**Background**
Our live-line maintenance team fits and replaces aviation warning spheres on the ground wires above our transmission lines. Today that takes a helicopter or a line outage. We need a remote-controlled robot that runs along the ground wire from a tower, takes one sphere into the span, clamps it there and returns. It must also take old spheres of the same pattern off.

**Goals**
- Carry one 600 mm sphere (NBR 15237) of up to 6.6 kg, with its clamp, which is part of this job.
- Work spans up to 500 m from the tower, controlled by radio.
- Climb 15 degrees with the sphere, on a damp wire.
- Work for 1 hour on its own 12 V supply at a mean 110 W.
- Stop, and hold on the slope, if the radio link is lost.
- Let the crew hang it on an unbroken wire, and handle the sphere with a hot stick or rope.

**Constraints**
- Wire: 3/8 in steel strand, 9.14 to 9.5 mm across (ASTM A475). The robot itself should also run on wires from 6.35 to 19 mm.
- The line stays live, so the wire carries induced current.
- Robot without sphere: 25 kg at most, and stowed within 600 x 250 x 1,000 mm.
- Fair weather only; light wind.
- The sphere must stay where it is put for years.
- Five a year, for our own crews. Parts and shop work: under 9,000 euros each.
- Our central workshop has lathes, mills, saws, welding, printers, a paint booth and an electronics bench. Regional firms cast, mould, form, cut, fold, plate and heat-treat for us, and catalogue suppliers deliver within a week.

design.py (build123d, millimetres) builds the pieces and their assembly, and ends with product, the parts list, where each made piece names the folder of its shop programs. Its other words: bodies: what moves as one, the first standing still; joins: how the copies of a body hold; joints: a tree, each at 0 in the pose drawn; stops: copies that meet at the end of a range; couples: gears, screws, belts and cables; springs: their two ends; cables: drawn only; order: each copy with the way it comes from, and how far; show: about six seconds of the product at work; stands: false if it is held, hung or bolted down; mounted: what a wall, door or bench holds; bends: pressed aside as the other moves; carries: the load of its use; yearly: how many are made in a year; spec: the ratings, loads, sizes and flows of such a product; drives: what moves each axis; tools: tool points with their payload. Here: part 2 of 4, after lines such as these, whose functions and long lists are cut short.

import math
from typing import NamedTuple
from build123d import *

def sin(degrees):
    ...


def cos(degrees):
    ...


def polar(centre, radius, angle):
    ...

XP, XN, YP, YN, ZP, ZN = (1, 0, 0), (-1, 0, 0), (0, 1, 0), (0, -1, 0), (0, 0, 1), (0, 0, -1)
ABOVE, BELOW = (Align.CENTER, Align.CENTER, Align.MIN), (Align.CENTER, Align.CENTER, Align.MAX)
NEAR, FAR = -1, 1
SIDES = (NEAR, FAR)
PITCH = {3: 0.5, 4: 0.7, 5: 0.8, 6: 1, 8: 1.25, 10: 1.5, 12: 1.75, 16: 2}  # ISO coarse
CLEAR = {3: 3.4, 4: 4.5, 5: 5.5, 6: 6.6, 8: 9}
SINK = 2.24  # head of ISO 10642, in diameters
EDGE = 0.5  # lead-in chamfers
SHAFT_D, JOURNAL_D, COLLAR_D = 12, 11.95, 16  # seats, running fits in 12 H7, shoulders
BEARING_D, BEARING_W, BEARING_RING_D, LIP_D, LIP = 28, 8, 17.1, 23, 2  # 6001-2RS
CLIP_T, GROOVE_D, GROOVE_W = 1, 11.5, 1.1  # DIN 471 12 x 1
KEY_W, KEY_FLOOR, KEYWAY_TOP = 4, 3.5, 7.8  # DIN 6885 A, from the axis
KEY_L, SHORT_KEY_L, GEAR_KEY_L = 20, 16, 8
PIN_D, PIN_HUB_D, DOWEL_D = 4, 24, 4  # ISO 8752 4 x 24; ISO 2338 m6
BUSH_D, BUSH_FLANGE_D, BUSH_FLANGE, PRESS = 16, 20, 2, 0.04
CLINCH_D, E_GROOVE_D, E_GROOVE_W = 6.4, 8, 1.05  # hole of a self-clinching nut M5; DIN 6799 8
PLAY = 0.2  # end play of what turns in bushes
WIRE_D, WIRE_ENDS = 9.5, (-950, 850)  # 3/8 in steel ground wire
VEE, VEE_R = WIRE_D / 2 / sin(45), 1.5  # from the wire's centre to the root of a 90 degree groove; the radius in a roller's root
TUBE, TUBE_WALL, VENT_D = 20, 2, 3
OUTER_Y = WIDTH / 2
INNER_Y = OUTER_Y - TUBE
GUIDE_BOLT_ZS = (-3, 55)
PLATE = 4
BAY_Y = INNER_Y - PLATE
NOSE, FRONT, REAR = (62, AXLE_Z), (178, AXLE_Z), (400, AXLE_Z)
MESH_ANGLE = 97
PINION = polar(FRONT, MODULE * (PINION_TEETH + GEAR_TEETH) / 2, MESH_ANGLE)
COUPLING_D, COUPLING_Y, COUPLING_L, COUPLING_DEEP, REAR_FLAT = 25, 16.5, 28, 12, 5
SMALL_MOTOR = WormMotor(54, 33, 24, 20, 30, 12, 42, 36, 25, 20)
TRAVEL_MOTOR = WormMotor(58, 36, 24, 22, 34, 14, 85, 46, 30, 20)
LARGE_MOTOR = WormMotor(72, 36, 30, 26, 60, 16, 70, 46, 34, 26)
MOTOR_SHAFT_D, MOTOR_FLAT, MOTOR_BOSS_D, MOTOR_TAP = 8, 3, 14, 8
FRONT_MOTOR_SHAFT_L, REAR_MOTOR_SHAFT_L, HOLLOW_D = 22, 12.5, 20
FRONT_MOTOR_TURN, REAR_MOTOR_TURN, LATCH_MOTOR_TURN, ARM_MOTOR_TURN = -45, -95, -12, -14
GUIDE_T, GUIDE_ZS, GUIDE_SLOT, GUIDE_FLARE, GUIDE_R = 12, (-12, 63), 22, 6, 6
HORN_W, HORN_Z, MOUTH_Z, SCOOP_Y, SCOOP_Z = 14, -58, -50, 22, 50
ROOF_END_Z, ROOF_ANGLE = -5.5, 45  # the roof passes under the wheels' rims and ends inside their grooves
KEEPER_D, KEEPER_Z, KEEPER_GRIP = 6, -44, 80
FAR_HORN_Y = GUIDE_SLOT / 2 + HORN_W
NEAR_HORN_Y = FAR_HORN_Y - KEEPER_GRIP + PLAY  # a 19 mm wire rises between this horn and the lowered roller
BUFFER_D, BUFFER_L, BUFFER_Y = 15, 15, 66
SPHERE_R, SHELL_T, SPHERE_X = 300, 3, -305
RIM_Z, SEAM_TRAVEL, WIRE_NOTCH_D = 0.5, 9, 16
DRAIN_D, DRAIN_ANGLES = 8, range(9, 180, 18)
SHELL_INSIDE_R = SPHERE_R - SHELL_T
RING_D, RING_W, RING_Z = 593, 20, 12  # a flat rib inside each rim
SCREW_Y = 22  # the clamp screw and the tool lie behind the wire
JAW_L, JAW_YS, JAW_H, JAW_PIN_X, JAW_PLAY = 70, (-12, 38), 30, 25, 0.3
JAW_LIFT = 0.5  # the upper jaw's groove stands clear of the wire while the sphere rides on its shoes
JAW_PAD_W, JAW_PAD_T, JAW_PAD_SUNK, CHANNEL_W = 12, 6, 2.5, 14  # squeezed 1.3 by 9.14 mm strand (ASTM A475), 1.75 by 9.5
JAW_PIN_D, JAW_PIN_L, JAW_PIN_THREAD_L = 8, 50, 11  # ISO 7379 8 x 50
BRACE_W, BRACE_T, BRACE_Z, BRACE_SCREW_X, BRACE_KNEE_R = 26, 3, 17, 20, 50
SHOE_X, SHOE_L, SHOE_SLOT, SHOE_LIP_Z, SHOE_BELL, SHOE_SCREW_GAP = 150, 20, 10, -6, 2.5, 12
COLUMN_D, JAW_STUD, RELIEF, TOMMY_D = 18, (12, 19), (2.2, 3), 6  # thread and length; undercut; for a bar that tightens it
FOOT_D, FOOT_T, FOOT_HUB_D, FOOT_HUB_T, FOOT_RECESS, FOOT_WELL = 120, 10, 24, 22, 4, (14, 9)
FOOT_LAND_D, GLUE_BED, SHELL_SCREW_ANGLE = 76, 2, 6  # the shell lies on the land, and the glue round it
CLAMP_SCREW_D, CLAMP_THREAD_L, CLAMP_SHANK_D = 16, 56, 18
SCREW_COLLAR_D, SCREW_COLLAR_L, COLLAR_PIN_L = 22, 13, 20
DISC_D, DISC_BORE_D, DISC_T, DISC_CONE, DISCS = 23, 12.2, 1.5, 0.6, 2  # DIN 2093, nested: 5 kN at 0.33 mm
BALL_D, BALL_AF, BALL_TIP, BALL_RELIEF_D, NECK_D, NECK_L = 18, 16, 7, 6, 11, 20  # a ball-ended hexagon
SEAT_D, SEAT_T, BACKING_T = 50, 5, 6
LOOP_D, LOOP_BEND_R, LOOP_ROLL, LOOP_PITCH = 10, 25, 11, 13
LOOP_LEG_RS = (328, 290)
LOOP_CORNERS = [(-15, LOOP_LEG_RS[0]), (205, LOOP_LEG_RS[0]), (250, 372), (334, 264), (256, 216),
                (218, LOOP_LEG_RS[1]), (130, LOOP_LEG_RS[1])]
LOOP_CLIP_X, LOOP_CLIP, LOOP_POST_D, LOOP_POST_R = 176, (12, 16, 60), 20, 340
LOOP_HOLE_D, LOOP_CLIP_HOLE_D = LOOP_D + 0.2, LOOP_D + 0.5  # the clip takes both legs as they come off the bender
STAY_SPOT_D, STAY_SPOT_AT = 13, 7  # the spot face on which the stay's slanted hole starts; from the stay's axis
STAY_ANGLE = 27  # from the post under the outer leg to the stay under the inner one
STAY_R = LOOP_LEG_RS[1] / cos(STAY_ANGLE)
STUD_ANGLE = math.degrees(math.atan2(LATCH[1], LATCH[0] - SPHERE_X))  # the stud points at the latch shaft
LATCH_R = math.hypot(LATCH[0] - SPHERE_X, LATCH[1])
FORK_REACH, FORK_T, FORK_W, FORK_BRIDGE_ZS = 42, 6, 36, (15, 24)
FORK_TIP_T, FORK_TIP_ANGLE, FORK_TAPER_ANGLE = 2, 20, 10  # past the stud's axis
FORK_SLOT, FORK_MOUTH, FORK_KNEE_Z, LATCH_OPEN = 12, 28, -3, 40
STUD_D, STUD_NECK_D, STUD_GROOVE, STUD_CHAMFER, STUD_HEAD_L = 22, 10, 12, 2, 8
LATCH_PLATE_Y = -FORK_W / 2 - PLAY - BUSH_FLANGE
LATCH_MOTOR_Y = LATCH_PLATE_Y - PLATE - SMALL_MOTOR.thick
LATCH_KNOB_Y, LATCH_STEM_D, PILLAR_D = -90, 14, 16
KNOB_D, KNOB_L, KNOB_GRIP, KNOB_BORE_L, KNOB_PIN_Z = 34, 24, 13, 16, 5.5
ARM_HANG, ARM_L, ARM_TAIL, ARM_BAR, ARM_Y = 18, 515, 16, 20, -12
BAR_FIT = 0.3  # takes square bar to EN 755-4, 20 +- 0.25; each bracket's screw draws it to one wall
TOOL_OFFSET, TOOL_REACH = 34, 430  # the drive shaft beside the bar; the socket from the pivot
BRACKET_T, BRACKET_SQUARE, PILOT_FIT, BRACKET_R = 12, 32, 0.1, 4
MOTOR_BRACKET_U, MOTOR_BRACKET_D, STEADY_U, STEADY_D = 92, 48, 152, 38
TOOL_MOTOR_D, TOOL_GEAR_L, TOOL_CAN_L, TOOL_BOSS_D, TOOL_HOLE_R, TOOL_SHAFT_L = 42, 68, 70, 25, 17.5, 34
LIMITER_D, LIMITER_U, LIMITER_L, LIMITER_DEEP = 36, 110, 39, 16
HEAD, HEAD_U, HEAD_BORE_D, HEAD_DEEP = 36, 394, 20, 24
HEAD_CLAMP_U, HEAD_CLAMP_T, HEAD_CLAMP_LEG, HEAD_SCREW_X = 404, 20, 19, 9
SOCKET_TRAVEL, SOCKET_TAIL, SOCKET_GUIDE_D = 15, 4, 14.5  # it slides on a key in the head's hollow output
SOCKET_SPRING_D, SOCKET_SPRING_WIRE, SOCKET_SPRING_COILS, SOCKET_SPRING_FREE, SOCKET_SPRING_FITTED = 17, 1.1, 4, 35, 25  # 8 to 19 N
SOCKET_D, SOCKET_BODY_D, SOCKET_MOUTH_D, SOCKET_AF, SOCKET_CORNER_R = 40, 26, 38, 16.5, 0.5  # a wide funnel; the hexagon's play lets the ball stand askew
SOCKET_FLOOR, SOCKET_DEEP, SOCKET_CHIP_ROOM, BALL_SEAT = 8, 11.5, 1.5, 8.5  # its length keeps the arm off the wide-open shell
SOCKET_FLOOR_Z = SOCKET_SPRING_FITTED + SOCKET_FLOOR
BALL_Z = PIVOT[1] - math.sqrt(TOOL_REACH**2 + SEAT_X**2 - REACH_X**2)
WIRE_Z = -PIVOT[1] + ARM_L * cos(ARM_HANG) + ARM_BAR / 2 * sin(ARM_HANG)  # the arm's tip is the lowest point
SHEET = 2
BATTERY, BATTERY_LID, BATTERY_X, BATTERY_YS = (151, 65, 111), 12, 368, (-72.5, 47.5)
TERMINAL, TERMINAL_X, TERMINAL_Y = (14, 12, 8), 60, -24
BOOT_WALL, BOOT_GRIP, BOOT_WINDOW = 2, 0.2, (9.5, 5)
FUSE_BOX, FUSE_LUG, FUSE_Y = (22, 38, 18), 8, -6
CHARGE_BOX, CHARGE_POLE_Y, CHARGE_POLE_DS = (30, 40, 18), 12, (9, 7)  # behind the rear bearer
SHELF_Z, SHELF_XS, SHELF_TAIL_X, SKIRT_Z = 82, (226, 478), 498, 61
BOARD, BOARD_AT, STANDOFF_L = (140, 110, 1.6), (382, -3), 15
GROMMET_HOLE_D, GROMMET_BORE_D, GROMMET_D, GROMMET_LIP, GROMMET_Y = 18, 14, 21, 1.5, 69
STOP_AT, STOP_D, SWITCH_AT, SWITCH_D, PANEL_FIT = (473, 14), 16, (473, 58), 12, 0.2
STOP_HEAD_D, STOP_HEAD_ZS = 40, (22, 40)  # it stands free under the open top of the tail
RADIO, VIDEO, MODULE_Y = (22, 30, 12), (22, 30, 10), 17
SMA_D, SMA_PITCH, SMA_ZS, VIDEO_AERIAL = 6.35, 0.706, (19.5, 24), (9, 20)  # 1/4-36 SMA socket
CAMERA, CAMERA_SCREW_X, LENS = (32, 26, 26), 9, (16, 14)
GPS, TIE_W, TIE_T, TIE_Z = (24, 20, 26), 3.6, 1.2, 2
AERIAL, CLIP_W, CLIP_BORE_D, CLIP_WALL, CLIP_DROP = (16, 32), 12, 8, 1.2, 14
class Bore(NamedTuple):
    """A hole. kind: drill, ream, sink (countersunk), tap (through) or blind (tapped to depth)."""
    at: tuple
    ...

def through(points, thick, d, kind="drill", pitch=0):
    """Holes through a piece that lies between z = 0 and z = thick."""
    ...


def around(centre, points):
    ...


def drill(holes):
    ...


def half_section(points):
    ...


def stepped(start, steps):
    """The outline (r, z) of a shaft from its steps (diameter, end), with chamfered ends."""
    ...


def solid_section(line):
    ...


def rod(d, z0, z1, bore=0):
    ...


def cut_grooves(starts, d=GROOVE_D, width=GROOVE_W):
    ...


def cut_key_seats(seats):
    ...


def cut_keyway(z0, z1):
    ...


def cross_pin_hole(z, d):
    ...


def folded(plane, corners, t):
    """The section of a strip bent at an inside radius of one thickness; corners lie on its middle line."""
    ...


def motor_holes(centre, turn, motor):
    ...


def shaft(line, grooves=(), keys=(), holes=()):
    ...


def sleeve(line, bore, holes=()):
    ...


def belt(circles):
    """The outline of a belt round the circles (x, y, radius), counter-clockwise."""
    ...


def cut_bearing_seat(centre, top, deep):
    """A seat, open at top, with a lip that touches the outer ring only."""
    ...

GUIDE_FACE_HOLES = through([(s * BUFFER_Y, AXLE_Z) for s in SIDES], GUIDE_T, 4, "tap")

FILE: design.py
GUIDE_EDGE_HOLES = ([Bore((s * BAY_Y, z, GUIDE_T / 2), (-s, 0, 0), 5, 14, "blind") for s in SIDES for z in GUIDE_BOLT_ZS]
                    + [Bore((y, KEEPER_Z, GUIDE_T / 2), (-s, 0, 0), KEEPER_D + 0.3, HORN_W) for s, y in zip(SIDES, (NEAR_HORN_Y, FAR_HORN_Y))])


def make_wire_guide():
    """The sloping roof leads the wire over the lowered roller, and into the wheels' grooves."""
    low, high = GUIDE_ZS

    def half(side, horn):
        inner = horn - side * HORN_W
        return [(inner, MOUTH_Z), (inner + side * GUIDE_FLARE, HORN_Z), (horn, HORN_Z), (horn, low),
                (side * BAY_Y, low), (side * BAY_Y, high), (side * SCOOP_Y, high), (side * SCOOP_Y, SCOOP_Z)]

    roof_end = (-GUIDE_SLOT / 2, ROOF_END_Z)
    eave = polar(roof_end, (NEAR_HORN_Y + HORN_W - roof_end[0]) / cos(ROOF_ANGLE), ROOF_ANGLE)
    hollows = [eave, (NEAR_HORN_Y, low), (FAR_HORN_Y, low), *((s * SCOOP_Y, SCOOP_Z) for s in SIDES)]
    with BuildPart() as part:
        with BuildSketch() as outline:
            Polygon(*half(FAR, FAR_HORN_Y), *half(NEAR, NEAR_HORN_Y)[::-1], eave, roof_end, (-GUIDE_SLOT / 2, 0), (GUIDE_SLOT / 2, 0), align=None)
            fillet([v for v in outline.vertices() if any(math.dist((v.X, v.Y), p) < EDGE for p in hollows)], GUIDE_R)
            Circle(GUIDE_SLOT / 2, mode=Mode.SUBTRACT)
        extrude(amount=GUIDE_T)
        drill(GUIDE_FACE_HOLES + GUIDE_EDGE_HOLES)
    return part.part


# ================================================================ latch
LATCH_SHAFT_LINE = stepped(LATCH_KNOB_Y - KNOB_BORE_L + 2, [(JOURNAL_D, LATCH_KNOB_Y), (LATCH_STEM_D, LATCH_MOTOR_Y - PLAY), (JOURNAL_D, FORK_W / 2 + 1)])
LATCH_SHAFT_KEYS = ((LATCH_MOTOR_Y + SMALL_MOTOR.thick / 2, KEY_L),)
LATCH_SHAFT_HOLES = [cross_pin_hole(LATCH_KNOB_Y - KNOB_PIN_Z, SHAFT_D), cross_pin_hole(0, SHAFT_D)]
PILLAR_L = INNER_Y + LATCH_PLATE_Y - PLATE
PILLAR_LINE = stepped(0, [(PILLAR_D, PILLAR_L)])
PILLAR_HOLES = [Bore((0, 0, 0), ZP, 5, 17, "blind"), Bore((0, 0, PILLAR_L), ZN, 5, 17, "blind")]
KNOB_LINE = [(PIN_HUB_D / 2, 0), (PIN_HUB_D / 2, KNOB_L - KNOB_GRIP), (KNOB_D / 2 - 2, KNOB_L - KNOB_GRIP),
             (KNOB_D / 2, KNOB_L - KNOB_GRIP + 2), (KNOB_D / 2, KNOB_L - 3), (KNOB_D / 2 - 3, KNOB_L)]
KNOB_HOLES = [cross_pin_hole(KNOB_PIN_Z, PIN_HUB_D)]
FORK_RS = (FORK_REACH - FORK_T / 2, FORK_REACH + FORK_T / 2)
FORK_TIP_Z = -FORK_RS[1] * sin(FORK_TIP_ANGLE)
FORK_BACK_X, FORK_INSIDE_R, FORK_SLOT_DEEP = -21, 4.5, 9
FORK_HOLES = [Bore((0, -PIN_HUB_D / 2, FORK_W / 2), YP, PIN_D, PIN_HUB_D)]


def make_knob():
    """Knurled on its grip."""
    with BuildPart() as part:
        revolve(solid_section(KNOB_LINE), Axis.Z)
        Cylinder(SHAFT_D / 2, KNOB_BORE_L, align=ABOVE, mode=Mode.SUBTRACT)
        drill(KNOB_HOLES)
    return part.part


def make_latch_shaft():
    """It runs in the latch plate's bush and in the gearbox, which that plate carries too."""
    return shaft(LATCH_SHAFT_LINE, keys=LATCH_SHAFT_KEYS, holes=LATCH_SHAFT_HOLES)


def make_pillar():
    return shaft(PILLAR_LINE, holes=PILLAR_HOLES)


def fork_outline():
    """The hub, a bridge over the stud's head, and at -x the blade: an arc about the shaft, with a tapered tip."""
    hub, (under, over), (inside_r, outside_r) = PIN_HUB_D / 2, FORK_BRIDGE_ZS, FORK_RS
    inner_root, outer_root = [(-math.sqrt(r**2 - z**2), z) for r, z in zip(FORK_RS, FORK_BRIDGE_ZS)]
    inner_knee, outer_knee = [polar((0, 0), r, 180 + FORK_TAPER_ANGLE) for r in FORK_RS]
    tip = [polar((0, 0), FORK_REACH + s * FORK_TIP_T / 2, 180 + FORK_TIP_ANGLE) for s in (1, -1)]
    with BuildSketch() as outline:
        with BuildLine():
            Polyline((0, hub), (-hub / 2, hub), (FORK_BACK_X, over), outer_root)
            RadiusArc(outer_root, outer_knee, -outside_r)
            Polyline(outer_knee, *tip, inner_knee)
            RadiusArc(inner_knee, inner_root, inside_r)
            Polyline(inner_root, (FORK_BACK_X - 4, under), (-hub, 0))
            CenterArc((0, 0), hub, 180, 270)
        make_face()
        fillet([v for v in outline.vertices() if math.isclose(v.Y, under) or v.X in (-hub, -hub / 2)], FORK_INSIDE_R)
    return outline.sketch


def make_latch_fork():
    with BuildPart() as part:
        extrude(fork_outline(), FORK_W)
        Hole(SHAFT_D / 2)
        with BuildSketch(Plane((-FORK_RS[1], 0, FORK_W / 2), x_dir=YP, z_dir=XP)):  # the flared slot for the stud's neck
            Circle(FORK_SLOT / 2)
            Polygon((0, FORK_SLOT / 2), (FORK_KNEE_Z, FORK_SLOT / 2), (FORK_TIP_Z, FORK_MOUTH / 2), (FORK_TIP_Z, -FORK_MOUTH / 2),
                    (FORK_KNEE_Z, -FORK_SLOT / 2), (0, -FORK_SLOT / 2), align=None)
        extrude(amount=FORK_SLOT_DEEP, mode=Mode.SUBTRACT)
        drill(FORK_HOLES)
    return part.part


# ================================================================ arm: z runs down the arm, x to its rear, y to the open side
BAR_AT, TOOL_AT = (0, -ARM_Y), (TOOL_OFFSET, -SCREW_Y)
BAR_HOLE_AT = (BAR_AT[0], BAR_AT[1] - BAR_FIT / 2)
ARM_MOTOR_Y = BAY_Y - LARGE_MOTOR.thick
PIVOT_SHAFT_LINE = stepped(-INNER_Y, [(JOURNAL_D, ARM_Y + ARM_BAR / 2), (COLLAR_D, ARM_MOTOR_Y - PLAY), (JOURNAL_D, INNER_Y)])
PIVOT_SHAFT_GROOVES = (-BAY_Y + BUSH_FLANGE + PLAY, ARM_Y - ARM_BAR / 2 - BAR_FIT - GROOVE_W)
PIVOT_SHAFT_KEYS = ((ARM_Y, SHORT_KEY_L), (ARM_MOTOR_Y + LARGE_MOTOR.thick / 2, KEY_L))
BRACKET_US = (MOTOR_BRACKET_U + BRACKET_T / 2, STEADY_U + BRACKET_T / 2, HEAD_CLAMP_U + HEAD_CLAMP_T / 2)
ARM_BAR_HOLES = ([Bore((0, 0, ARM_BAR / 2), ZN, SHAFT_D, ARM_BAR, "ream")]
                 + [Bore((u, 0, -ARM_BAR / 2), ZP, 4, ARM_BAR, "tap") for u in BRACKET_US])
TOOL_SCREWS = [polar(TOOL_AT, TOOL_HOLE_R, 90 * k) for k in range(4)]
DRIVE_SHAFT_LINE = stepped(LIMITER_U + LIMITER_L - LIMITER_DEEP, [(SHAFT_D, STEADY_U + BRACKET_T), (COLLAR_D, HEAD_U - EDGE), (SHAFT_D, HEAD_U + HEAD_DEEP - 1.5)])
DRIVE_SHAFT_KEYS = ((LIMITER_U + LIMITER_L - 6, SHORT_KEY_L), (HEAD_U + 11, KEY_L))
HEAD_FACE_Y = TOOL_AT[1] + HEAD / 2
HEAD_SCREW_XS = [TOOL_OFFSET + s * HEAD_SCREW_X for s in SIDES]
SOCKET_THROAT_Z = SOCKET_FLOOR_Z + SOCKET_DEEP
SOCKET_MOUTH_Z = SOCKET_THROAT_Z + (SOCKET_MOUTH_D - SOCKET_AF) / 2
SOCKET_LINE = [*stepped(-HEAD - SOCKET_TAIL, [(JOURNAL_D, SOCKET_TRAVEL), (SOCKET_GUIDE_D, SOCKET_SPRING_FITTED), (SOCKET_BODY_D, SOCKET_THROAT_Z)])[:-2],
               (SOCKET_BODY_D / 2, SOCKET_THROAT_Z), (SOCKET_D / 2, SOCKET_THROAT_Z + (SOCKET_D - SOCKET_BODY_D) / 2), (SOCKET_D / 2, SOCKET_MOUTH_Z)]
SOCKET_INSIDE = [(SOCKET_MOUTH_D / 2, SOCKET_MOUTH_Z), (SOCKET_AF / 2, SOCKET_THROAT_Z), (SOCKET_AF / 2, SOCKET_FLOOR_Z)]
SOCKET_GROOVES = (-HEAD - GROOVE_W,)
SOCKET_KEYS = ((-1 - KEY_L / 2, KEY_L),)


def bracket_screw_hole(thick):
    return Bore((BAR_AT[0], BAR_AT[1] + BRACKET_SQUARE / 2, thick / 2), YN, CLEAR[4], BRACKET_SQUARE / 2)


MOTOR_BRACKET_HOLES = through(TOOL_SCREWS, BRACKET_T, CLEAR[4])
HEAD_CLAMP_HOLES = [Bore((x, HEAD_FACE_Y + HEAD_CLAMP_LEG, HEAD_CLAMP_T / 2), YN, CLEAR[4], HEAD_CLAMP_LEG) for x in HEAD_SCREW_XS]


def make_pivot_shaft():
    return shaft(PIVOT_SHAFT_LINE, PIVOT_SHAFT_GROOVES, PIVOT_SHAFT_KEYS)


def make_drive_shaft():
    return shaft(DRIVE_SHAFT_LINE, keys=DRIVE_SHAFT_KEYS)


def make_arm_bar():
    """Along x from the pivot, which is z."""
    with BuildPart() as part:
        with Locations(((ARM_L - ARM_TAIL) / 2, 0)):
            Box(ARM_L + ARM_TAIL, ARM_BAR, ARM_BAR)
        drill(ARM_BAR_HOLES)
        cut_keyway(-ARM_BAR / 2, ARM_BAR / 2)
    return part.part


def bracket_outline(boss_d):
    c = BRACKET_SQUARE / 2 - BRACKET_R
    corners = [(x, y, BRACKET_R) for x, y in around(BAR_AT, [(c, c), (-c, c), (-c, -c)])]
    return belt([*corners, (*TOOL_AT, boss_d / 2)])


def cut_bar_hole(thick):
    with Locations(BAR_HOLE_AT):
        Box(ARM_BAR + BAR_FIT, ARM_BAR + BAR_FIT, thick, align=ABOVE, mode=Mode.SUBTRACT)
    drill([bracket_screw_hole(thick)])


def make_motor_bracket():
    with BuildPart() as part:
        extrude(bracket_outline(MOTOR_BRACKET_D), BRACKET_T)
        cut_bar_hole(BRACKET_T)
        drill(through([TOOL_AT], BRACKET_T, TOOL_BOSS_D + PILOT_FIT) + MOTOR_BRACKET_HOLES)
    return part.part


def make_shaft_steady():
    with BuildPart() as part:
        extrude(bracket_outline(STEADY_D), BRACKET_T)
        cut_bar_hole(BRACKET_T)
        cut_bearing_seat(TOOL_AT, BRACKET_T, BEARING_W)
    return part.part


def head_clamp_outline():
    side, end, leg = BRACKET_SQUARE / 2, TOOL_OFFSET + HEAD / 2, HEAD_FACE_Y + HEAD_CLAMP_LEG
    with BuildSketch() as outline:
        Polygon((-side, HEAD_FACE_Y), (end, HEAD_FACE_Y), (end, leg), (side, leg), (side, BAR_AT[1] + side), (-side, BAR_AT[1] + side), align=None)
        fillet(outline.vertices(), BRACKET_R)
    return outline.sketch


def make_head_clamp():
    with BuildPart() as part:
        extrude(head_clamp_outline(), HEAD_CLAMP_T)
        cut_bar_hole(HEAD_CLAMP_T)
        drill(HEAD_CLAMP_HOLES)
    return part.part


def make_socket():
    """From the head's face. The funnel leads the screw's ball in; if the hexagons don't line up, the socket gives way, and drops on within
    a sixth of a turn. The raised socket stands 27 degrees askew to the screw, which the ball allows. It is hardened, and its shank ground."""
    with BuildPart() as part:
        revolve(solid_section(SOCKET_LINE + SOCKET_INSIDE), Axis.Z)
        with BuildSketch(Plane.XY.offset(SOCKET_FLOOR_Z + SOCKET_CHIP_ROOM)) as hexagon:
            RegularPolygon(SOCKET_AF / 2, 6, major_radius=False)
            fillet(hexagon.vertices(), SOCKET_CORNER_R)
        extrude(amount=SOCKET_MOUTH_Z - SOCKET_FLOOR_Z, mode=Mode.SUBTRACT)
        cut_grooves(SOCKET_GROOVES)
        cut_key_seats(SOCKET_KEYS)
    return part.part


def make_socket_spring():
    return rod(SOCKET_SPRING_D, 0, SOCKET_SPRING_FITTED, SOCKET_SPRING_D - 2 * SOCKET_SPRING_WIRE)


# ================================================================ sphere: each half is drawn above its own centre
def radial(way, d):
    """A hole through the shell toward its centre."""
    way = Vector(way).normalized()
    return Bore(tuple(way * SPHERE_R), tuple(-way), d, SHELL_T + 1)


STUD_WAY, TAIL_WAY = (Vector(s * cos(STUD_ANGLE), 0, sin(STUD_ANGLE)) for s in (1, -1))
LOOP_PLANE = Plane((0, 0, 0), x_dir=(cos(LOOP_PITCH), sin(LOOP_PITCH) * sin(LOOP_ROLL), sin(LOOP_PITCH) * cos(LOOP_ROLL)),
                   z_dir=(-sin(LOOP_PITCH), cos(LOOP_PITCH) * sin(LOOP_ROLL), cos(LOOP_PITCH) * cos(LOOP_ROLL)))
DRAINS = [radial((0, cos(a), sin(a)), DRAIN_D) for a in DRAIN_ANGLES]
SHELL_SCREW_WAYS = [Vector(*polar((0, 0), sin(SHELL_SCREW_ANGLE), 30 + 120 * k), cos(SHELL_SCREW_ANGLE)) for k in range(3)]  # in the foot
UPPER_SHELL_HOLES = DRAINS + [radial(way, CLEAR[8]) for way in (STUD_WAY, TAIL_WAY)]
LOWER_SHELL_HOLES = DRAINS + [radial(LOOP_PLANE.z_dir, CLEAR[8]), radial(LOOP_PLANE.z_dir * cos(STAY_ANGLE) + LOOP_PLANE.x_dir * sin(STAY_ANGLE), CLEAR[8]),
                              Bore((0, -SCREW_Y, SPHERE_R), ZN, CLAMP_SHANK_D + 2, 3 * SHELL_T),
                              *(radial((-way.X, -way.Y, way.Z), CLEAR[6]) for way in SHELL_SCREW_WAYS)]
FOOT_Z, FLANGE_Z = SHELL_INSIDE_R - FOOT_HUB_T, SHELL_INSIDE_R - FOOT_T
FOOT_BORES = [Bore((0, 0, FOOT_Z), ZP, CLEAR[8], FOOT_HUB_T), Bore((0, 0, FOOT_Z), ZP, COLUMN_D + 0.1, FOOT_RECESS), Bore((0, 0, SHELL_INSIDE_R), ZN, *FOOT_WELL)]
FOOT_HOLES = [*(Bore(tuple(way * SHELL_INSIDE_R), tuple(-way), 5, FOOT_T, "tap") for way in SHELL_SCREW_WAYS),
              Bore((0, SCREW_Y, FLANGE_Z), ZP, CLAMP_SHANK_D + 0.5, FOOT_T),
              *(Bore((0, SHELL_INSIDE_R * cos(a), FLANGE_Z), ZP, DRAIN_D + 2, FOOT_T) for a in DRAIN_ANGLES if abs(SHELL_INSIDE_R * cos(a)) < FOOT_D / 2)]
COLUMN_TOP_Z = FOOT_Z + FOOT_RECESS
COLUMN_LINE = stepped(JAW_H - JAW_STUD[1], [(JAW_STUD[0], JAW_H - RELIEF[1]), (JAW_STUD[0] - RELIEF[0], JAW_H), (COLUMN_D, COLUMN_TOP_Z)])
COLUMN_HOLES = [Bore((0, 0, COLUMN_TOP_Z), ZN, 8, 19, "blind"), Bore((COLUMN_D / 2, 0, COLUMN_TOP_Z - 40), XN, TOMMY_D, COLUMN_D)]
JAW_PINS = [(s * JAW_PIN_X, SCREW_Y) for s in SIDES]
COLUMN_HOLE = Bore((0, 0, JAW_H), ZN, JAW_STUD[0], JAW_H, "tap")
JAW_VEE, CHANNEL_DEEP = VEE + JAW_LIFT, JAW_PAD_SUNK + JAW_PAD_T
BRACE_SCREWS = [(s * BRACE_SCREW_X, BRACE_Z) for s in SIDES]
UPPER_JAW_HOLES = [COLUMN_HOLE, Bore((0, SCREW_Y, JAW_H), ZN, SHAFT_D + JAW_PLAY, JAW_H),
                   *(Bore((x, y, 0), ZP, 6, JAW_PIN_THREAD_L + 2, "blind") for x, y in JAW_PINS),
                   *(Bore((x, JAW_YS[0], z), YP, 6, 15, "blind") for x, z in BRACE_SCREWS)]
LOWER_JAW_HOLES = [COLUMN_HOLE, Bore((0, SCREW_Y, JAW_H), ZN, CLAMP_SCREW_D, JAW_H, "tap"),
                   *(Bore((x, y, JAW_H), ZN, JAW_PIN_D + JAW_PLAY, JAW_H) for x, y in JAW_PINS)]
BACKING_R = SHELL_INSIDE_R - BACKING_T
BRACE_TAB_R, BRACE_LEG_R = BACKING_R - BRACE_T / 2, BACKING_R - 2 * BRACE_T  # the tab's middle; where its bend starts
BRACE_TAB_LINE = [(BRACE_LEG_R - BRACE_T, BRACE_T / 2), (BRACE_TAB_R, BRACE_T / 2), (BRACE_TAB_R, JAW_YS[0] - BRACE_W / 2)]
BRACE_ANGLES = (180 - STUD_ANGLE, STUD_ANGLE)
SHOE_Z = SHOE_X * sin(STUD_ANGLE) / cos(STUD_ANGLE)
SHOE_SCREW_ZS = [SHOE_Z + s * SHOE_SCREW_GAP / 2 for s in SIDES]
SHOE_SCREWS = [(s * SHOE_X, z) for s in SIDES for z in SHOE_SCREW_ZS]
BRACE_WEB_HOLES = through(BRACE_SCREWS, BRACE_T, CLEAR[6]) + through(SHOE_SCREWS, BRACE_T, CLEAR[4])
BRACE_TAB_HOLES = [Bore((*polar((0, 0), BACKING_R, a), JAW_YS[0]), (-cos(a), -sin(a), 0), CLEAR[8], BRACE_T) for a in BRACE_ANGLES]
SHOE_W, SHOE_H, SHOE_CROWN_Z = -2 * JAW_YS[0], 54, (WIRE_D - SHOE_SLOT) / 2
SHOE_HOLES = [Bore((JAW_YS[0], z, SHOE_L / 2), XP, 4, 15, "blind") for z in SHOE_SCREW_ZS]
SCREW_COLLAR_Z, SCREW_SHOULDER_Z = JAW_H + DISCS * DISC_T + DISC_CONE, -PLAY
SCREW_COLLAR_LINE = stepped(0, [(SCREW_COLLAR_D, SCREW_COLLAR_L)])
SCREW_COLLAR_HOLES = [Bore((0, 0, SCREW_COLLAR_L), ZN, SHAFT_D, SCREW_COLLAR_L, "tap"), cross_pin_hole(SCREW_COLLAR_L / 2, SCREW_COLLAR_D)]
COLLAR_THREAD_ZS = (SCREW_COLLAR_Z + SCREW_COLLAR_L, SCREW_COLLAR_Z - 3)
SHANK_TOP_Z = SCREW_SHOULDER_Z - CLAMP_THREAD_L - 2 * PITCH[CLAMP_SCREW_D]
CLAMP_SCREW_LINE = [(NECK_D / 2, BALL_Z), (NECK_D / 2, BALL_Z + NECK_L), (CLAMP_SHANK_D / 2, BALL_Z + NECK_L + 6),
                    (CLAMP_SHANK_D / 2, SHANK_TOP_Z - 1), (CLAMP_SCREW_D / 2, SHANK_TOP_Z),
                    (CLAMP_SCREW_D / 2, SCREW_SHOULDER_Z - 1), (CLAMP_SCREW_D / 2 - 1, SCREW_SHOULDER_Z), (SHAFT_D / 2, SCREW_SHOULDER_Z),
                    (SHAFT_D / 2, COLLAR_THREAD_ZS[0] - EDGE), (SHAFT_D / 2 - EDGE, COLLAR_THREAD_ZS[0])]
CLAMP_SCREW_HOLES = [cross_pin_hole(SCREW_COLLAR_Z + SCREW_COLLAR_L / 2, SHAFT_D)]
BALL_FACE_R = (BALL_AF + BALL_RELIEF_D) / 2  # the middle of the relief that runs round each pair of faces, from neck to neck
BALL_FACE_ANGLE = math.degrees(math.acos((NECK_D + BALL_RELIEF_D + PLAY) / 2 / BALL_FACE_R))
STUD_GROOVE_RS = tuple(LATCH_R - FORK_REACH + s * STUD_GROOVE / 2 for s in SIDES)
STUD_TIP_R = STUD_GROOVE_RS[1] + STUD_HEAD_L
SEAT_RIM_R = math.sqrt(SPHERE_R**2 - (SEAT_D / 2)**2)
SEAT_LINE = [(SEAT_D / 2, SPHERE_R - 2), (SEAT_D / 2, SPHERE_R + SEAT_T)]
STUD_GROOVE_LINE = [(STUD_D / 2, STUD_GROOVE_RS[0] - STUD_CHAMFER), (STUD_D / 2 - STUD_CHAMFER, STUD_GROOVE_RS[0]), (STUD_NECK_D / 2, STUD_GROOVE_RS[0]),
                    (STUD_NECK_D / 2, STUD_GROOVE_RS[1]), (STUD_D / 2 - STUD_CHAMFER, STUD_GROOVE_RS[1]), (STUD_D / 2, STUD_GROOVE_RS[1] + STUD_CHAMFER)]
STUD_LINE = [*SEAT_LINE, (STUD_D / 2, SPHERE_R + SEAT_T), *STUD_GROOVE_LINE, (STUD_D / 2, STUD_TIP_R - 4), (STUD_D / 2 - 4, STUD_TIP_R)]
LOOP_POST_LINE = [*SEAT_LINE, (LOOP_POST_D / 2, SPHERE_R + SEAT_T), (LOOP_POST_D / 2, LOOP_POST_R - EDGE), (LOOP_POST_D / 2 - EDGE, LOOP_POST_R)]
SEAT_HOLE = Bore((0, 0, SPHERE_R - 1), ZP, 8, 14, "blind")
STUD_HOLE = SEAT_HOLE._replace(depth=16)
LOOP_POST_HOLES = [Bore((LOOP_POST_D / 2, 0, LOOP_LEG_RS[0]), XN, LOOP_HOLE_D, LOOP_POST_D),
                   Bore((0, 0, LOOP_POST_R), ZN, 5, LOOP_POST_R - LOOP_LEG_RS[0] - 4, "tap")]
STAY_WAY, STAY_HALF = Vector(cos(STAY_ANGLE), 0, sin(STAY_ANGLE)), 14
STAY_SPOT = tuple(Vector(0, 0, STAY_R) + STAY_WAY * STAY_SPOT_AT)
STAY_SPOT_FACE = Bore(STAY_SPOT, tuple(STAY_WAY), STAY_SPOT_D, STAY_HALF + 1 - STAY_SPOT_AT)
STAY_LEG_HOLE = Bore(STAY_SPOT, tuple(-STAY_WAY), LOOP_HOLE_D, STAY_SPOT_AT + STAY_HALF)
STAY_SCREW_HOLE = Bore((0, LOOP_POST_D / 2, STAY_R), YN, 5, LOOP_POST_D / 2 - 4, "tap")
LOOP_CLIP_R = sum(LOOP_LEG_RS) / 2
LOOP_CLIP_HOLES = ([Bore((LOOP_CLIP[0] / 2, 0, r - LOOP_CLIP_R), XN, LOOP_CLIP_HOLE_D, LOOP_CLIP[0]) for r in LOOP_LEG_RS]
                   + [Bore((0, 0, s * LOOP_CLIP[2] / 2), (0, 0, -s), 5, LOOP_CLIP[2] / 2 + LOOP_CLIP_R - LOOP_LEG_RS[0] - 4, "tap") for s in SIDES])


def shell(holes):
    with BuildPart() as part:
        Sphere(SPHERE_R)
        Sphere(SHELL_INSIDE_R, mode=Mode.SUBTRACT)
        split(bisect_by=Plane.XY.offset(RIM_Z))
        Cylinder(WIRE_NOTCH_D / 2, 3 * SPHERE_R, rotation=(0, 90, 0), mode=Mode.SUBTRACT)
        drill(holes)
    return part.part


def make_upper_shell():
    return shell(UPPER_SHELL_HOLES)


def make_lower_shell():
    return shell(LOWER_SHELL_HOLES)


def domed(d, thick, holes):
    """A disc whose top lies against the inside of a shell."""
    with BuildPart() as part:
        with Locations((0, 0, SHELL_INSIDE_R)):
            Cylinder(d / 2, thick, align=BELOW)
        Sphere(SHELL_INSIDE_R, rotation=(90, 0, 0), mode=Mode.INTERSECT)
        drill(holes)
    return part.part


def make_rim_ring():
    """It keeps the shell's rim round."""
    return rod(RING_D, 0, SHELL_T, RING_D - 2 * RING_W)


def make_shell_foot():
    """It turns freely on the column's end until its screw is tight, so the clamp screw lines it up."""
    with BuildPart() as part:
        with Locations((0, 0, FLANGE_Z)):
            Cylinder(FOOT_D / 2, FOOT_T, align=ABOVE)
        Sphere(SHELL_INSIDE_R - GLUE_BED, rotation=(90, 0, 0), mode=Mode.INTERSECT)
        add(domed(FOOT_LAND_D, FOOT_T, []))
        with Locations((0, 0, FOOT_Z)):
            Cylinder(FOOT_HUB_D / 2, FLANGE_Z - FOOT_Z, align=ABOVE)
        drill(FOOT_BORES + FOOT_HOLES)
    return part.part


def make_backing_disc():
    return domed(SEAT_D, BACKING_T, [Bore((0, 0, SHELL_INSIDE_R), ZN, CLEAR[8], BACKING_T)])


def seated(line, holes):
    """A turned piece whose foot lies on the outside of a shell."""
    with BuildPart() as part:
        revolve(solid_section(line), Axis.Z)
        Sphere(SPHERE_R, rotation=(90, 0, 0), mode=Mode.SUBTRACT)
        drill(holes)
    return part.part


def make_catch_stud():
    return seated(STUD_LINE, [STUD_HOLE])


def make_loop_post():
    return seated(LOOP_POST_LINE, [SEAT_HOLE, *LOOP_POST_HOLES])


def make_loop_stay():
    return seated(LOOP_POST_LINE, [SEAT_HOLE, STAY_SPOT_FACE, STAY_LEG_HOLE, STAY_SCREW_HOLE])


def make_column():
    return shaft(COLUMN_LINE, holes=COLUMN_HOLES)


def brace_outline(reach):
    """Level along the jaw; each leg points away from the sphere's centre, out to that reach."""
    knee = BRACE_Z * cos(STUD_ANGLE) / sin(STUD_ANGLE)
    tail, stud = [polar((0, 0), reach, a) for a in BRACE_ANGLES]
    with BuildSketch() as outline:
        with BuildLine():
            FilletPolyline(tail, (-knee, BRACE_Z), (knee, BRACE_Z), stud, radius=BRACE_KNEE_R)
        trace(line_width=BRACE_W)
    return outline.sketch


def make_brace():
    """Drawn in the sphere's x and z. It ties the catch stud and the shell's far rim to the upper jaw, and carries the shoes."""
    with BuildPart() as part:
        extrude(brace_outline(BRACE_LEG_R), BRACE_T)
        for a in BRACE_ANGLES:
            upright = Plane((0, 0, 0), x_dir=(cos(a), sin(a), 0), z_dir=(sin(a), -cos(a), 0))
            extrude(folded(upright, BRACE_TAB_LINE, BRACE_T), BRACE_W / 2, both=True)
        drill(BRACE_WEB_HOLES + BRACE_TAB_HOLES)
    return part.part


def make_wire_shoe():
    """Drawn in the sphere's y and z. The sphere slides on its bell-mouthed notch; the lips and the lower jaw keep the wire in."""
    with BuildPart() as part:
        with BuildSketch():
            with Locations((0, SHOE_LIP_Z + SHOE_H / 2)):
                Rectangle(SHOE_W, SHOE_H)
            with Locations((0, SHOE_CROWN_Z)):
                Circle(SHOE_SLOT / 2, mode=Mode.SUBTRACT)
                Rectangle(SHOE_SLOT, SHOE_H, align=(Align.CENTER, Align.MAX), mode=Mode.SUBTRACT)
        extrude(amount=SHOE_L)
        chamfer([edge for edge in part.edges().filter_by(Plane.XY) if abs(edge.center().X) <= SHOE_SLOT / 2 and edge.center().Y < WIRE_D], SHOE_BELL)
        drill(SHOE_HOLES)
    return part.part


def jaw(groove, holes):
    """The jaws shut face to face, on z = 0."""
    y0, y1 = JAW_YS
    with BuildPart() as part:
        with BuildSketch(Plane.YZ):
            Polygon((y0, 0), *groove, (y1, 0), (y1, JAW_H), (y0, JAW_H), align=None)
        extrude(amount=JAW_L / 2, both=True)
        drill(holes)
    return part.part


def make_upper_jaw():
    return jaw([(-JAW_VEE, 0), (0, JAW_VEE), (JAW_VEE, 0)], UPPER_JAW_HOLES)

def make_lower_jaw():
    half = CHANNEL_W / 2
    return jaw([(-half, 0), (-half, CHANNEL_DEEP), (half, CHANNEL_DEEP), (half, 0)], LOWER_JAW_HOLES)


def make_jaw_pad():
    """70 Shore A. It presses the wire into the upper jaw's groove with about 700 N, and follows as the strands bed in."""
    with BuildPart() as part:
        Box(JAW_L, JAW_PAD_W, JAW_PAD_T, align=ABOVE)
    return part.part


def ball_relief():
    """What is cut from the ball to leave one pair of its faces: a barrel about the ball's centre."""
    with BuildSketch() as relief:
        with BuildLine():
            CenterArc((0, 0), BALL_FACE_R, 180 - BALL_FACE_ANGLE, 180 + 2 * BALL_FACE_ANGLE)
        trace(line_width=BALL_RELIEF_D)
        with Locations(*[polar((0, 0), BALL_FACE_R, a) for a in (BALL_FACE_ANGLE, 180 - BALL_FACE_ANGLE)]):
            Circle(BALL_RELIEF_D / 2)
    return relief.sketch


def make_clamp_screw():
    with BuildPart() as part:
        revolve(solid_section(CLAMP_SCREW_LINE), Axis.Z)
        with Locations((0, 0, BALL_Z)):
            Sphere(BALL_D / 2)
        split(bisect_by=Plane.XY.offset(BALL_Z - BALL_TIP))
        for a in range(30, 180, 60):
            upright = Plane((0, 0, BALL_Z), x_dir=(cos(a), sin(a), 0), z_dir=(sin(a), -cos(a), 0))
            extrude(upright * ball_relief(), BALL_D / 2, both=True, mode=Mode.SUBTRACT)
        drill(CLAMP_SCREW_HOLES)
    return part.part


def make_screw_collar():
    """Its thread carries the screw's 5 kN to the disc springs, which keep the screw tight; the pin only locks it."""
    return shaft(SCREW_COLLAR_LINE, holes=SCREW_COLLAR_HOLES)


def make_loop():
    """The ring by which a hot stick or a rope takes the sphere."""
    with BuildPart() as part:
        with BuildLine(Plane.XZ) as path:
            FilletPolyline(*LOOP_CORNERS, radius=LOOP_BEND_R)
        with BuildSketch(Plane((LOOP_CORNERS[0][0], 0, LOOP_CORNERS[0][1]), z_dir=XP)):
            Circle(LOOP_D / 2)
        sweep(path=path.wire())
    return part.part


def make_loop_clip():
    with BuildPart() as part:
        Box(*LOOP_CLIP)
        drill(LOOP_CLIP_HOLES)
    return part.part


# ================================================================ bought: standard parts
def cut_hex_socket(top, across, deep):
    with BuildSketch(Plane.XY.offset(top)) as key:
        RegularPolygon(across / 2, 6, major_radius=False)
    extrude(key.sketch, -deep, mode=Mode.SUBTRACT)


def button_screw(d, length):
    head_r, head_h, across = {3: (2.85, 1.65, 2), 4: (3.8, 2.2, 2.5), 5: (4.75, 2.75, 3), 6: (5.25, 3.3, 4), 8: (7, 4.4, 5)}[d]
    with BuildPart() as part:
        with BuildSketch(Plane.XZ):
            with BuildLine():
                Polyline((0.42 * head_r, head_h), (0, head_h), (0, -length), (0.4 * d, -length), (d / 2, 0.1 * d - length),
                         (d / 2, 0), (head_r, 0), (head_r, 0.15 * head_h))
                RadiusArc((head_r, 0.15 * head_h), (0.42 * head_r, head_h), -head_r)
            make_face()
        revolve(axis=Axis.Z)
        cut_hex_socket(head_h, across, 0.6 * head_h)
    return part.part


def cap_screw(d, length):
    head_d, across = {4: (7, 3), 8: (13, 6)}[d]
    with BuildPart() as part:
        revolve(solid_section(stepped(-length, [(d, 0), (head_d, d)])), Axis.Z)
        cut_hex_socket(d, across, d / 2)
    return part.part


def countersunk_screw(d, length):
    with BuildPart() as part:
        revolve(solid_section([(0.4 * d, -length), (d / 2, 0.1 * d - length), (d / 2, (1 - SINK) * d / 2), (SINK * d / 2, 0)]), Axis.Z)
        cut_hex_socket(0, 0.625 * d, 0.45 * d)
    return part.part


def set_screw(d, length):
    with BuildPart() as part:
        revolve(solid_section(stepped(-length, [(d, 0)])), Axis.Z)
        cut_hex_socket(0, d / 2, 0.45 * d)
    return part.part


def make_jaw_pin():
    """Its shoulder seats on z = 0."""
    with BuildPart() as part:
        revolve(solid_section(stepped(-JAW_PIN_THREAD_L, [(6, 0), (JAW_PIN_D, JAW_PIN_L), (13, JAW_PIN_L + 5.5)])), Axis.Z)
        cut_hex_socket(JAW_PIN_L + 5.5, 4, 3)
    return part.part


def nut(d, across, high, collar=0):
    with BuildPart() as part:
        with BuildSketch():
            RegularPolygon(across / 2, 6, major_radius=False)
        extrude(amount=high)
        Cylinder(across / 2 - 0.3, high + collar, align=ABOVE)
        Hole(d / 2)
    return part.part


def make_circlip():
    inner, lug = GROOVE_D / 2, 3.35
    with BuildPart() as part:
        with BuildSketch():
            with Locations((0, 0.36)):
                Circle(inner + 1.44)
            with Locations((-lug, -6.3), (lug, -6.3)):
                Rectangle(3.4, 4.4)
            Circle(inner + 3.3, mode=Mode.INTERSECT)
            Circle(inner, mode=Mode.SUBTRACT)
            Rectangle(3.3, 2 * inner, align=(Align.CENTER, Align.MAX), mode=Mode.SUBTRACT)
            with Locations((-lug, -6.6), (lug, -6.6)):
                Circle(0.85, mode=Mode.SUBTRACT)
        extrude(amount=CLIP_T)
    return part.part


def make_e_clip():
    with BuildPart() as part:
        with BuildSketch():
            Circle(E_GROOVE_D)
            Circle(E_GROOVE_D / 2, mode=Mode.SUBTRACT)
            Rectangle(E_GROOVE_D, 0.85 * E_GROOVE_D, align=(Align.MIN, Align.CENTER), mode=Mode.SUBTRACT)
        extrude(amount=CLIP_T)
    return part.part


def make_disc_spring():
    """Unloaded; its outer edge stands on z = 0."""
    with BuildPart() as part:
        revolve(half_section([(DISC_D / 2, 0), (DISC_D / 2, DISC_T), (DISC_BORE_D / 2, DISC_T + DISC_CONE), (DISC_BORE_D / 2, DISC_CONE)]), Axis.Z)
    return part.part


def dowel(length):
    with BuildPart() as part:
        Cylinder(DOWEL_D / 2, length, align=ABOVE)
        chamfer(part.edges().filter_by(GeomType.CIRCLE), 0.4)
    return part.part


def make_clinch_nut():
    with BuildPart() as part:
        Cylinder(4.35, 2, align=ABOVE)
        Cylinder(CLINCH_D / 2, 0.9, align=BELOW)
        Hole(2.5)
    return part.part


def key(length):
    """As it lies in a shaft about z."""
    with BuildPart() as part:
        with BuildSketch(Plane.YZ.offset(KEY_FLOOR)):
            SlotOverall(length, KEY_W, rotation=90)
        extrude(amount=KEY_W)
    return part.part


def spring_pin(length):
    """Along x, about its middle."""
    with BuildPart() as part:
        with BuildSketch(Plane.YZ):
            Circle(PIN_D / 2)
            Circle(PIN_D / 2 - 0.8, mode=Mode.SUBTRACT)
            Rectangle(0.5, PIN_D, align=(Align.CENTER, Align.MIN), mode=Mode.SUBTRACT)
        extrude(amount=length / 2, both=True)
    return part.part


def make_keeper_pin():
    with BuildPart() as part:
        revolve(solid_section(stepped(-KEEPER_GRIP - 7, [(KEEPER_D, 0), (10, 3)])), Axis.Z)
        with Locations(*[(s * 2.4, 0, -KEEPER_GRIP - 1.1) for s in SIDES]):
            Sphere(1.1)
        with BuildSketch(Plane.XY.offset(2)):
            SlotOverall(32, 12)
        extrude(amount=13)
        Cylinder(3, 18, align=ABOVE)
    return part.part


def make_buffer():
    with BuildPart() as part:
        Cylinder(BUFFER_D / 2, BUFFER_L, align=ABOVE)
        Cylinder(2, 10, align=BELOW)
    return part.part


def make_grommet():
    """About a sheet whose top is z = 0."""
    neck, lip = GROMMET_HOLE_D / 2, GROMMET_D / 2
    return sleeve([(lip, -SHEET - GROMMET_LIP), (lip, -SHEET), (neck, -SHEET), (neck, 0), (lip, 0), (lip, GROMMET_LIP)], GROMMET_BORE_D)


def make_p_clip():
    """Its tab lies on z = 0 about the screw; the loop hangs at -y."""
    outer = CLIP_BORE_D / 2 + CLIP_WALL
    with BuildPart() as part:
        with BuildSketch(Plane.YZ):
            with Locations((-CLIP_DROP, outer)):
                Circle(outer)
            with Locations((-CLIP_DROP, 0)):
                Rectangle(CLIP_DROP + CLIP_W / 2, 2 * CLIP_WALL, align=(Align.MIN, Align.MIN))
            with Locations((-CLIP_DROP, outer)):
                Circle(CLIP_BORE_D / 2, mode=Mode.SUBTRACT)
        extrude(amount=CLIP_W / 2, both=True)
        Hole(CLEAR[5] / 2)
    return part.part


def make_cable_tie():
    """Round the top rail, whose top is z = 0, and through the receiver's foot."""
    with BuildPart() as part:
        with BuildSketch(Plane.YZ):
            with Locations((0, (TIE_Z - TUBE) / 2)):
                RectangleRounded(TUBE + 2 * TIE_T, TUBE + TIE_Z + 2 * TIE_T, TIE_T)
                Rectangle(TUBE, TUBE + TIE_Z, mode=Mode.SUBTRACT)
        extrude(amount=TIE_W / 2, both=True)
        with Locations((0, 0, -TUBE - TIE_T)):
            Box(6.2, 6.4, 4, align=BELOW)
    return part.part


# ================================================================ bought: drives
def tapped(points, z, way, d, deep):
    return [Bore((x, y, z), way, d, deep) for x, y in points]


def motor_taps(m):
    points = motor_holes((0, 0), 0, m)
    return tapped(points, 0, ZN, 4, MOTOR_TAP) + tapped(points, -m.thick, ZP, 4, MOTOR_TAP)


def worm_gearbox(m, hollow, boss=False):
    axis_z = -m.thick + m.can_t / 2 + 0.5
    with BuildPart() as part:
        Cylinder(m.housing_d / 2, m.thick, align=BELOW)
        fillet(part.edges().filter_by(GeomType.CIRCLE), 2)
        with BuildSketch(Plane.YZ.offset(-m.offset)):  # the worm's barrel
            with Locations((m.offset, axis_z)):
                Circle(m.worm_d / 2)
        extrude(amount=m.offset + m.worm_l)
        with BuildSketch(Plane.XY.offset(axis_z)):  # its web
            Polygon((0, -m.offset), (m.worm_l, m.offset - m.can_w / 2), (m.worm_l, m.offset), (0, m.offset), align=None)
        extrude(amount=m.worm_d / 4, both=True)
        with BuildSketch(Plane.YZ.offset(m.worm_l)):  # the brush box with its plug
            with Locations((m.offset, axis_z)):
                RectangleRounded(m.can_w + 4, m.can_t + 1, 5)
        extrude(amount=m.brush_l)
        if boss:
            Cylinder(MOTOR_BOSS_D / 2, PLATE - 1, align=ABOVE)
        if hollow:
            Hole(HOLLOW_D / 2 + 0.05)
        else:
            Cylinder(MOTOR_SHAFT_D / 2 + 0.05, m.thick, mode=Mode.SUBTRACT)
        drill(motor_taps(m))
    return part.part


def worm_can(m):
    axis_z = -m.thick + m.can_t / 2 + 0.5
    with BuildPart() as part:
        with BuildSketch(Plane.YZ.offset(m.worm_l + m.brush_l)):
            with Locations((m.offset, axis_z)):
                Circle(m.can_w / 2)
                Rectangle(m.can_w, m.can_t, mode=Mode.INTERSECT)
        extrude(amount=m.can_l)
        fillet(part.faces().sort_by(Axis.X)[-1].edges(), 3)
        with BuildSketch(Plane.YZ.offset(m.worm_l + m.brush_l + m.can_l)):
            with Locations((m.offset, axis_z)):
                Circle(m.worm_d / 3)
        extrude(amount=4)
    return part.part


def worm_shaft(length):
    with BuildPart() as part:
        revolve(solid_section(stepped(-TRAVEL_MOTOR.thick / 2 + EDGE, [(MOTOR_SHAFT_D, length)])), Axis.Z)
        with Locations((MOTOR_FLAT + 1, 0, length)):
            Box(2, MOTOR_SHAFT_D, 12, align=BELOW, mode=Mode.SUBTRACT)
    return part.part


def hollow_output(m):
    with BuildPart() as part:
        Cylinder(HOLLOW_D / 2, m.thick - BUSH_FLANGE - EDGE, align=BELOW)
        Hole(SHAFT_D / 2)
        cut_keyway(-m.thick, 0)
    return part.part


def cut_coupling(d, length, deep, bores):
    revolve(solid_section(stepped(0, [(d, deep), (d - 3, length - deep), (d, length)])), Axis.Z)
    drill([Bore((0, 0, 0), ZP, bores[0], deep + EDGE), Bore((0, 0, length), ZN, bores[1], deep + EDGE)])


COUPLING_TAPS = [Bore((COUPLING_D / 2, 0, z), XN, 4, COUPLING_D / 2 - 3) for z in (COUPLING_DEEP / 2, COUPLING_L - COUPLING_DEEP / 2)]


def make_oldham_coupling():
    with BuildPart() as part:
        cut_coupling(COUPLING_D, COUPLING_L, COUPLING_DEEP, (SHAFT_D, MOTOR_SHAFT_D))
        drill(COUPLING_TAPS)
    return part.part


def make_torque_limiter():
    with BuildPart() as part:
        cut_coupling(LIMITER_D, LIMITER_L, LIMITER_DEEP, (SHAFT_D, SHAFT_D))
        cut_keyway(0, LIMITER_DEEP)
        cut_keyway(LIMITER_L - LIMITER_DEEP, LIMITER_L)
    return part.part


def make_tool_motor_shaft():
    """With its key."""
    with BuildPart() as part:
        revolve(solid_section(stepped(-19.5, [(SHAFT_D, TOOL_SHAFT_L)])), Axis.Z)
        with Locations((0, 0, TOOL_SHAFT_L - 1 - SHORT_KEY_L / 2)):
            add(key(SHORT_KEY_L))
    return part.part


TOOL_MOTOR_TAPS = tapped([(x - TOOL_AT[0], y - TOOL_AT[1]) for x, y in TOOL_SCREWS], 0, ZN, 4, 10)
HEAD_TAPS = [Bore((s * HEAD_SCREW_X, HEAD / 2, BRACKET_US[2]), YN, 4, 7) for s in SIDES]


def make_tool_gearbox():
    with BuildPart() as part:
        revolve(solid_section(stepped(-TOOL_GEAR_L, [(TOOL_MOTOR_D, 0), (TOOL_BOSS_D, 3)])), Axis.Z)
        Cylinder(SHAFT_D / 2 + 0.05, 40, mode=Mode.SUBTRACT)
        drill(TOOL_MOTOR_TAPS)
    return part.part


def make_head_housing():
    """About the drive shaft, at its place along the arm; the output leaves toward -x."""
    with BuildPart() as part:
        with BuildSketch(Plane.XY.offset(HEAD_U)):
            RectangleRounded(HEAD, HEAD, 2)
        extrude(amount=TOOL_REACH + HEAD / 2 - HEAD_U)
        fillet(part.faces().sort_by(Axis.Z)[-1].edges(), 1.5)
        drill([Bore((0, 0, HEAD_U), ZP, HEAD_BORE_D + 0.1, HEAD_DEEP + 0.1), Bore((0, 0, HEAD_U), ZP, SHAFT_D + 0.1, TOOL_REACH - HEAD_U),
               Bore((-HEAD / 2, 0, TOOL_REACH), XP, HEAD_BORE_D + 0.1, HEAD), *HEAD_TAPS])
    return part.part


def make_head_input():
    with BuildPart() as part:
        with Locations((0, 0, HEAD_U)):
            Cylinder(HEAD_BORE_D / 2, HEAD_DEEP, align=ABOVE)
            Cylinder(SHAFT_D / 2, TOOL_REACH - HEAD_BORE_D / 2 - HEAD_U - 0.1, align=ABOVE)  # its pinion
            Hole(SHAFT_D / 2, HEAD_DEEP - 1)
        cut_keyway(HEAD_U, HEAD_U + HEAD_DEEP - 1)
    return part.part


def make_head_output():
    """A keyed sleeve through the head; its front is z = 0."""
    with BuildPart() as part:
        Cylinder(HEAD_BORE_D / 2, HEAD, align=BELOW)
        Hole(SHAFT_D / 2)
        cut_keyway(-HEAD, 0)
    return part.part


# ================================================================ bought: supply, switches and sensors
def terminals(z):
    with BuildSketch(Plane.XY.offset(z)) as posts:
        with Locations(*[(s * TERMINAL_X, TERMINAL_Y) for s in SIDES]):
            RectangleRounded(*TERMINAL[:2], 1.5)
    return posts.sketch


def make_battery_case():
    """With the two terminals, which rise through the lid."""
    with BuildPart() as part:
        with BuildSketch():
            RectangleRounded(*BATTERY[:2], 3)
        extrude(amount=BATTERY[2] - BATTERY_LID)
        extrude(terminals(BATTERY[2] - BATTERY_LID), BATTERY_LID + TERMINAL[2])
    return part.part


def make_battery_lid():
    with BuildPart() as part:
        with BuildSketch(Plane.XY.offset(BATTERY[2])):
            RectangleRounded(*BATTERY[:2], 3)
        extrude(amount=-BATTERY_LID)
        fillet(part.faces().sort_by(Axis.Z)[-1].edges(), 1.5)
        extrude(terminals(BATTERY[2]), -BATTERY_LID, mode=Mode.SUBTRACT)
    return part.part


def make_terminal_boot():
    """Stretched over a battery's terminal; the leads leave toward -y, away from the strap."""
    long, wide, high = TERMINAL
    with BuildPart() as part:
        with BuildSketch():
            RectangleRounded(long + 2 * BOOT_WALL, wide + 2 * BOOT_WALL, 3)
        extrude(amount=high + BOOT_WALL)
        fillet(part.faces().sort_by(Axis.Z)[-1].edges(), BOOT_WALL)
        with BuildSketch():
            RectangleRounded(long - BOOT_GRIP, wide - BOOT_GRIP, 1.5)
        extrude(amount=high, mode=Mode.SUBTRACT)
        with Locations((0, -wide / 2, high / 2)):
            Box(BOOT_WINDOW[0], wide, BOOT_WINDOW[1], mode=Mode.SUBTRACT)
    return part.part


def block(sizes, radius=1.5, holes=()):
    with BuildPart() as part:
        with BuildSketch():
            RectangleRounded(*sizes[:2], radius)
        extrude(amount=sizes[2])
        drill(holes)
    return part.part


def bolted_box(sizes, holes=()):
    """Its back is z = 0; the screw sits in a well."""
    high, long, wide = sizes
    return block((long, wide, high), 5, [Bore((0, 0, high), ZN, CLEAR[5], high), Bore((0, 0, high), ZN, 10.5, high - FUSE_LUG), *holes])


def make_fuse_holder():
    return bolted_box(FUSE_BOX)


def make_charging_socket():
    return bolted_box(CHARGE_BOX, [Bore((s * CHARGE_POLE_Y, 0, CHARGE_BOX[0]), ZN, d, CHARGE_BOX[0] / 2) for s, d in zip(SIDES, CHARGE_POLE_DS)])


def make_video_sender():
    """Its aerial's socket stands out through the shield's lid."""
    with BuildPart() as part:
        add(block(VIDEO))
        Cylinder(SMA_D / 2, SMA_ZS[1], align=ABOVE)
    return part.part


VIDEO_AERIAL_TAPS = [Bore((0, 0, 0), ZP, SMA_D, SMA_ZS[1] - SMA_ZS[0], pitch=SMA_PITCH)]


CAMERA_TAPS = tapped([(s * CAMERA_SCREW_X, 0) for s in SIDES], 0, ZP, 4, 10)


def make_camera():
    """Its side lies on z = 0; the lens looks toward -x."""
    with BuildPart() as part:
        Box(*CAMERA, align=ABOVE)
        fillet(part.edges().filter_by(Axis.X), 2)
        with BuildSketch(Plane.YZ.offset(-CAMERA[0] / 2)):
            with Locations((0, CAMERA[2] / 2)):
                Circle(LENS[0] / 2)
        extrude(amount=-LENS[1])
        drill([*CAMERA_TAPS, Bore((-CAMERA[0] / 2 - LENS[1], 0, CAMERA[2] / 2), XP, LENS[0] - 4, 2)])
    return part.part


def make_gps_receiver():
    with BuildPart() as part:
        Box(*GPS, align=ABOVE)
        fillet(part.edges().filter_by(Axis.Z), 3)
        with Locations((0, 0, TIE_Z)):  # the tunnel for its tie
            Box(TIE_W + 1, GPS[1], TIE_T + 1, align=ABOVE, mode=Mode.SUBTRACT)
    return part.part


AERIAL_TAPS = [Bore((0, 0, 0), ZP, 5, 17)]
STANDOFF_TAPS = [Bore((0, 0, 0), ZP, 3, STANDOFF_L / 2), Bore((0, 0, STANDOFF_L), ZN, 3, STANDOFF_L / 2)]


def stub_aerial(sizes, taps):
    with BuildPart() as part:
        Cylinder(sizes[0] / 2, sizes[1], align=ABOVE)
        fillet(part.edges().sort_by(Axis.Z)[-1], round(sizes[0] / 3))
        drill(taps)
    return part.part


STOP_DEEP, SWITCH_CASE, SWITCH_BUSH, TAB_L = 28, (17.5, 29, 20), 10, 8


def make_stop_body():
    """The panel's face is z = 0."""
    return shaft(stepped(-STOP_DEEP, [(STOP_D - 1, -10), (STOP_D, 0), (20, 5), (12, STOP_HEAD_ZS[0])]))


def make_stop_head():
    with BuildPart() as part:
        with Locations((0, 0, STOP_HEAD_ZS[0])):
            Cylinder(STOP_HEAD_D / 2, STOP_HEAD_ZS[1] - STOP_HEAD_ZS[0], align=ABOVE)
        fillet(part.edges().sort_by(Axis.Z)[-1], 8)
    return part.part


def make_main_switch():
    """The panel's face is z = 0."""
    with BuildPart() as part:
        with Locations((0, 0, -SHEET)):
            Box(*SWITCH_CASE, align=BELOW)
            Cylinder(SWITCH_D / 2, SHEET + SWITCH_BUSH, align=ABOVE)
        with Locations(*[(0, s * 9.5, -SHEET - SWITCH_CASE[2]) for s in SIDES]):
            Box(6.3, 0.8, TAB_L, align=BELOW)
        with Locations(Location((0, 0, SWITCH_BUSH - 3), (10, 0, 0))):
            Cone(1.8, 3, 17, align=ABOVE)
    return part.part


# ================================================================ places
def spot(x, y, z):
    return (x, y, z + WIRE_Z)


def place(x, y, z, up=ZP, along=XP):
    return Plane(spot(x, y, z), x_dir=along, z_dir=up).location


def across(point, y, side, turn=0):
    """At the point (x, z), with the piece's z toward that side and its x turned up from the robot's."""
    return place(point[0], y, point[1], (0, side, 0), (cos(turn), 0, sin(turn)))


def outside(points, side, y=OUTER_Y):
    """Screws that go in from that side."""
    return [across(p, side * y, side) for p in points]


def inside(points, side, y=BAY_Y):
    """Nuts on the inner face of that side."""
    return [across(p, side * y, -side) for p in points]


def on_shelf(point, z=0, up=ZP):
    return place(*point, SHELF_Z + z, up)


FLIP = Rot(180, 0, 0)
FRONT_AXIS, REAR_AXIS, NOSE_AXIS = across(FRONT, 0, FAR, MESH_ANGLE), across(REAR, 0, FAR), across(NOSE, 0, FAR)
FRONT_MOTOR = across(PINION, -BAY_Y, NEAR, FRONT_MOTOR_TURN)
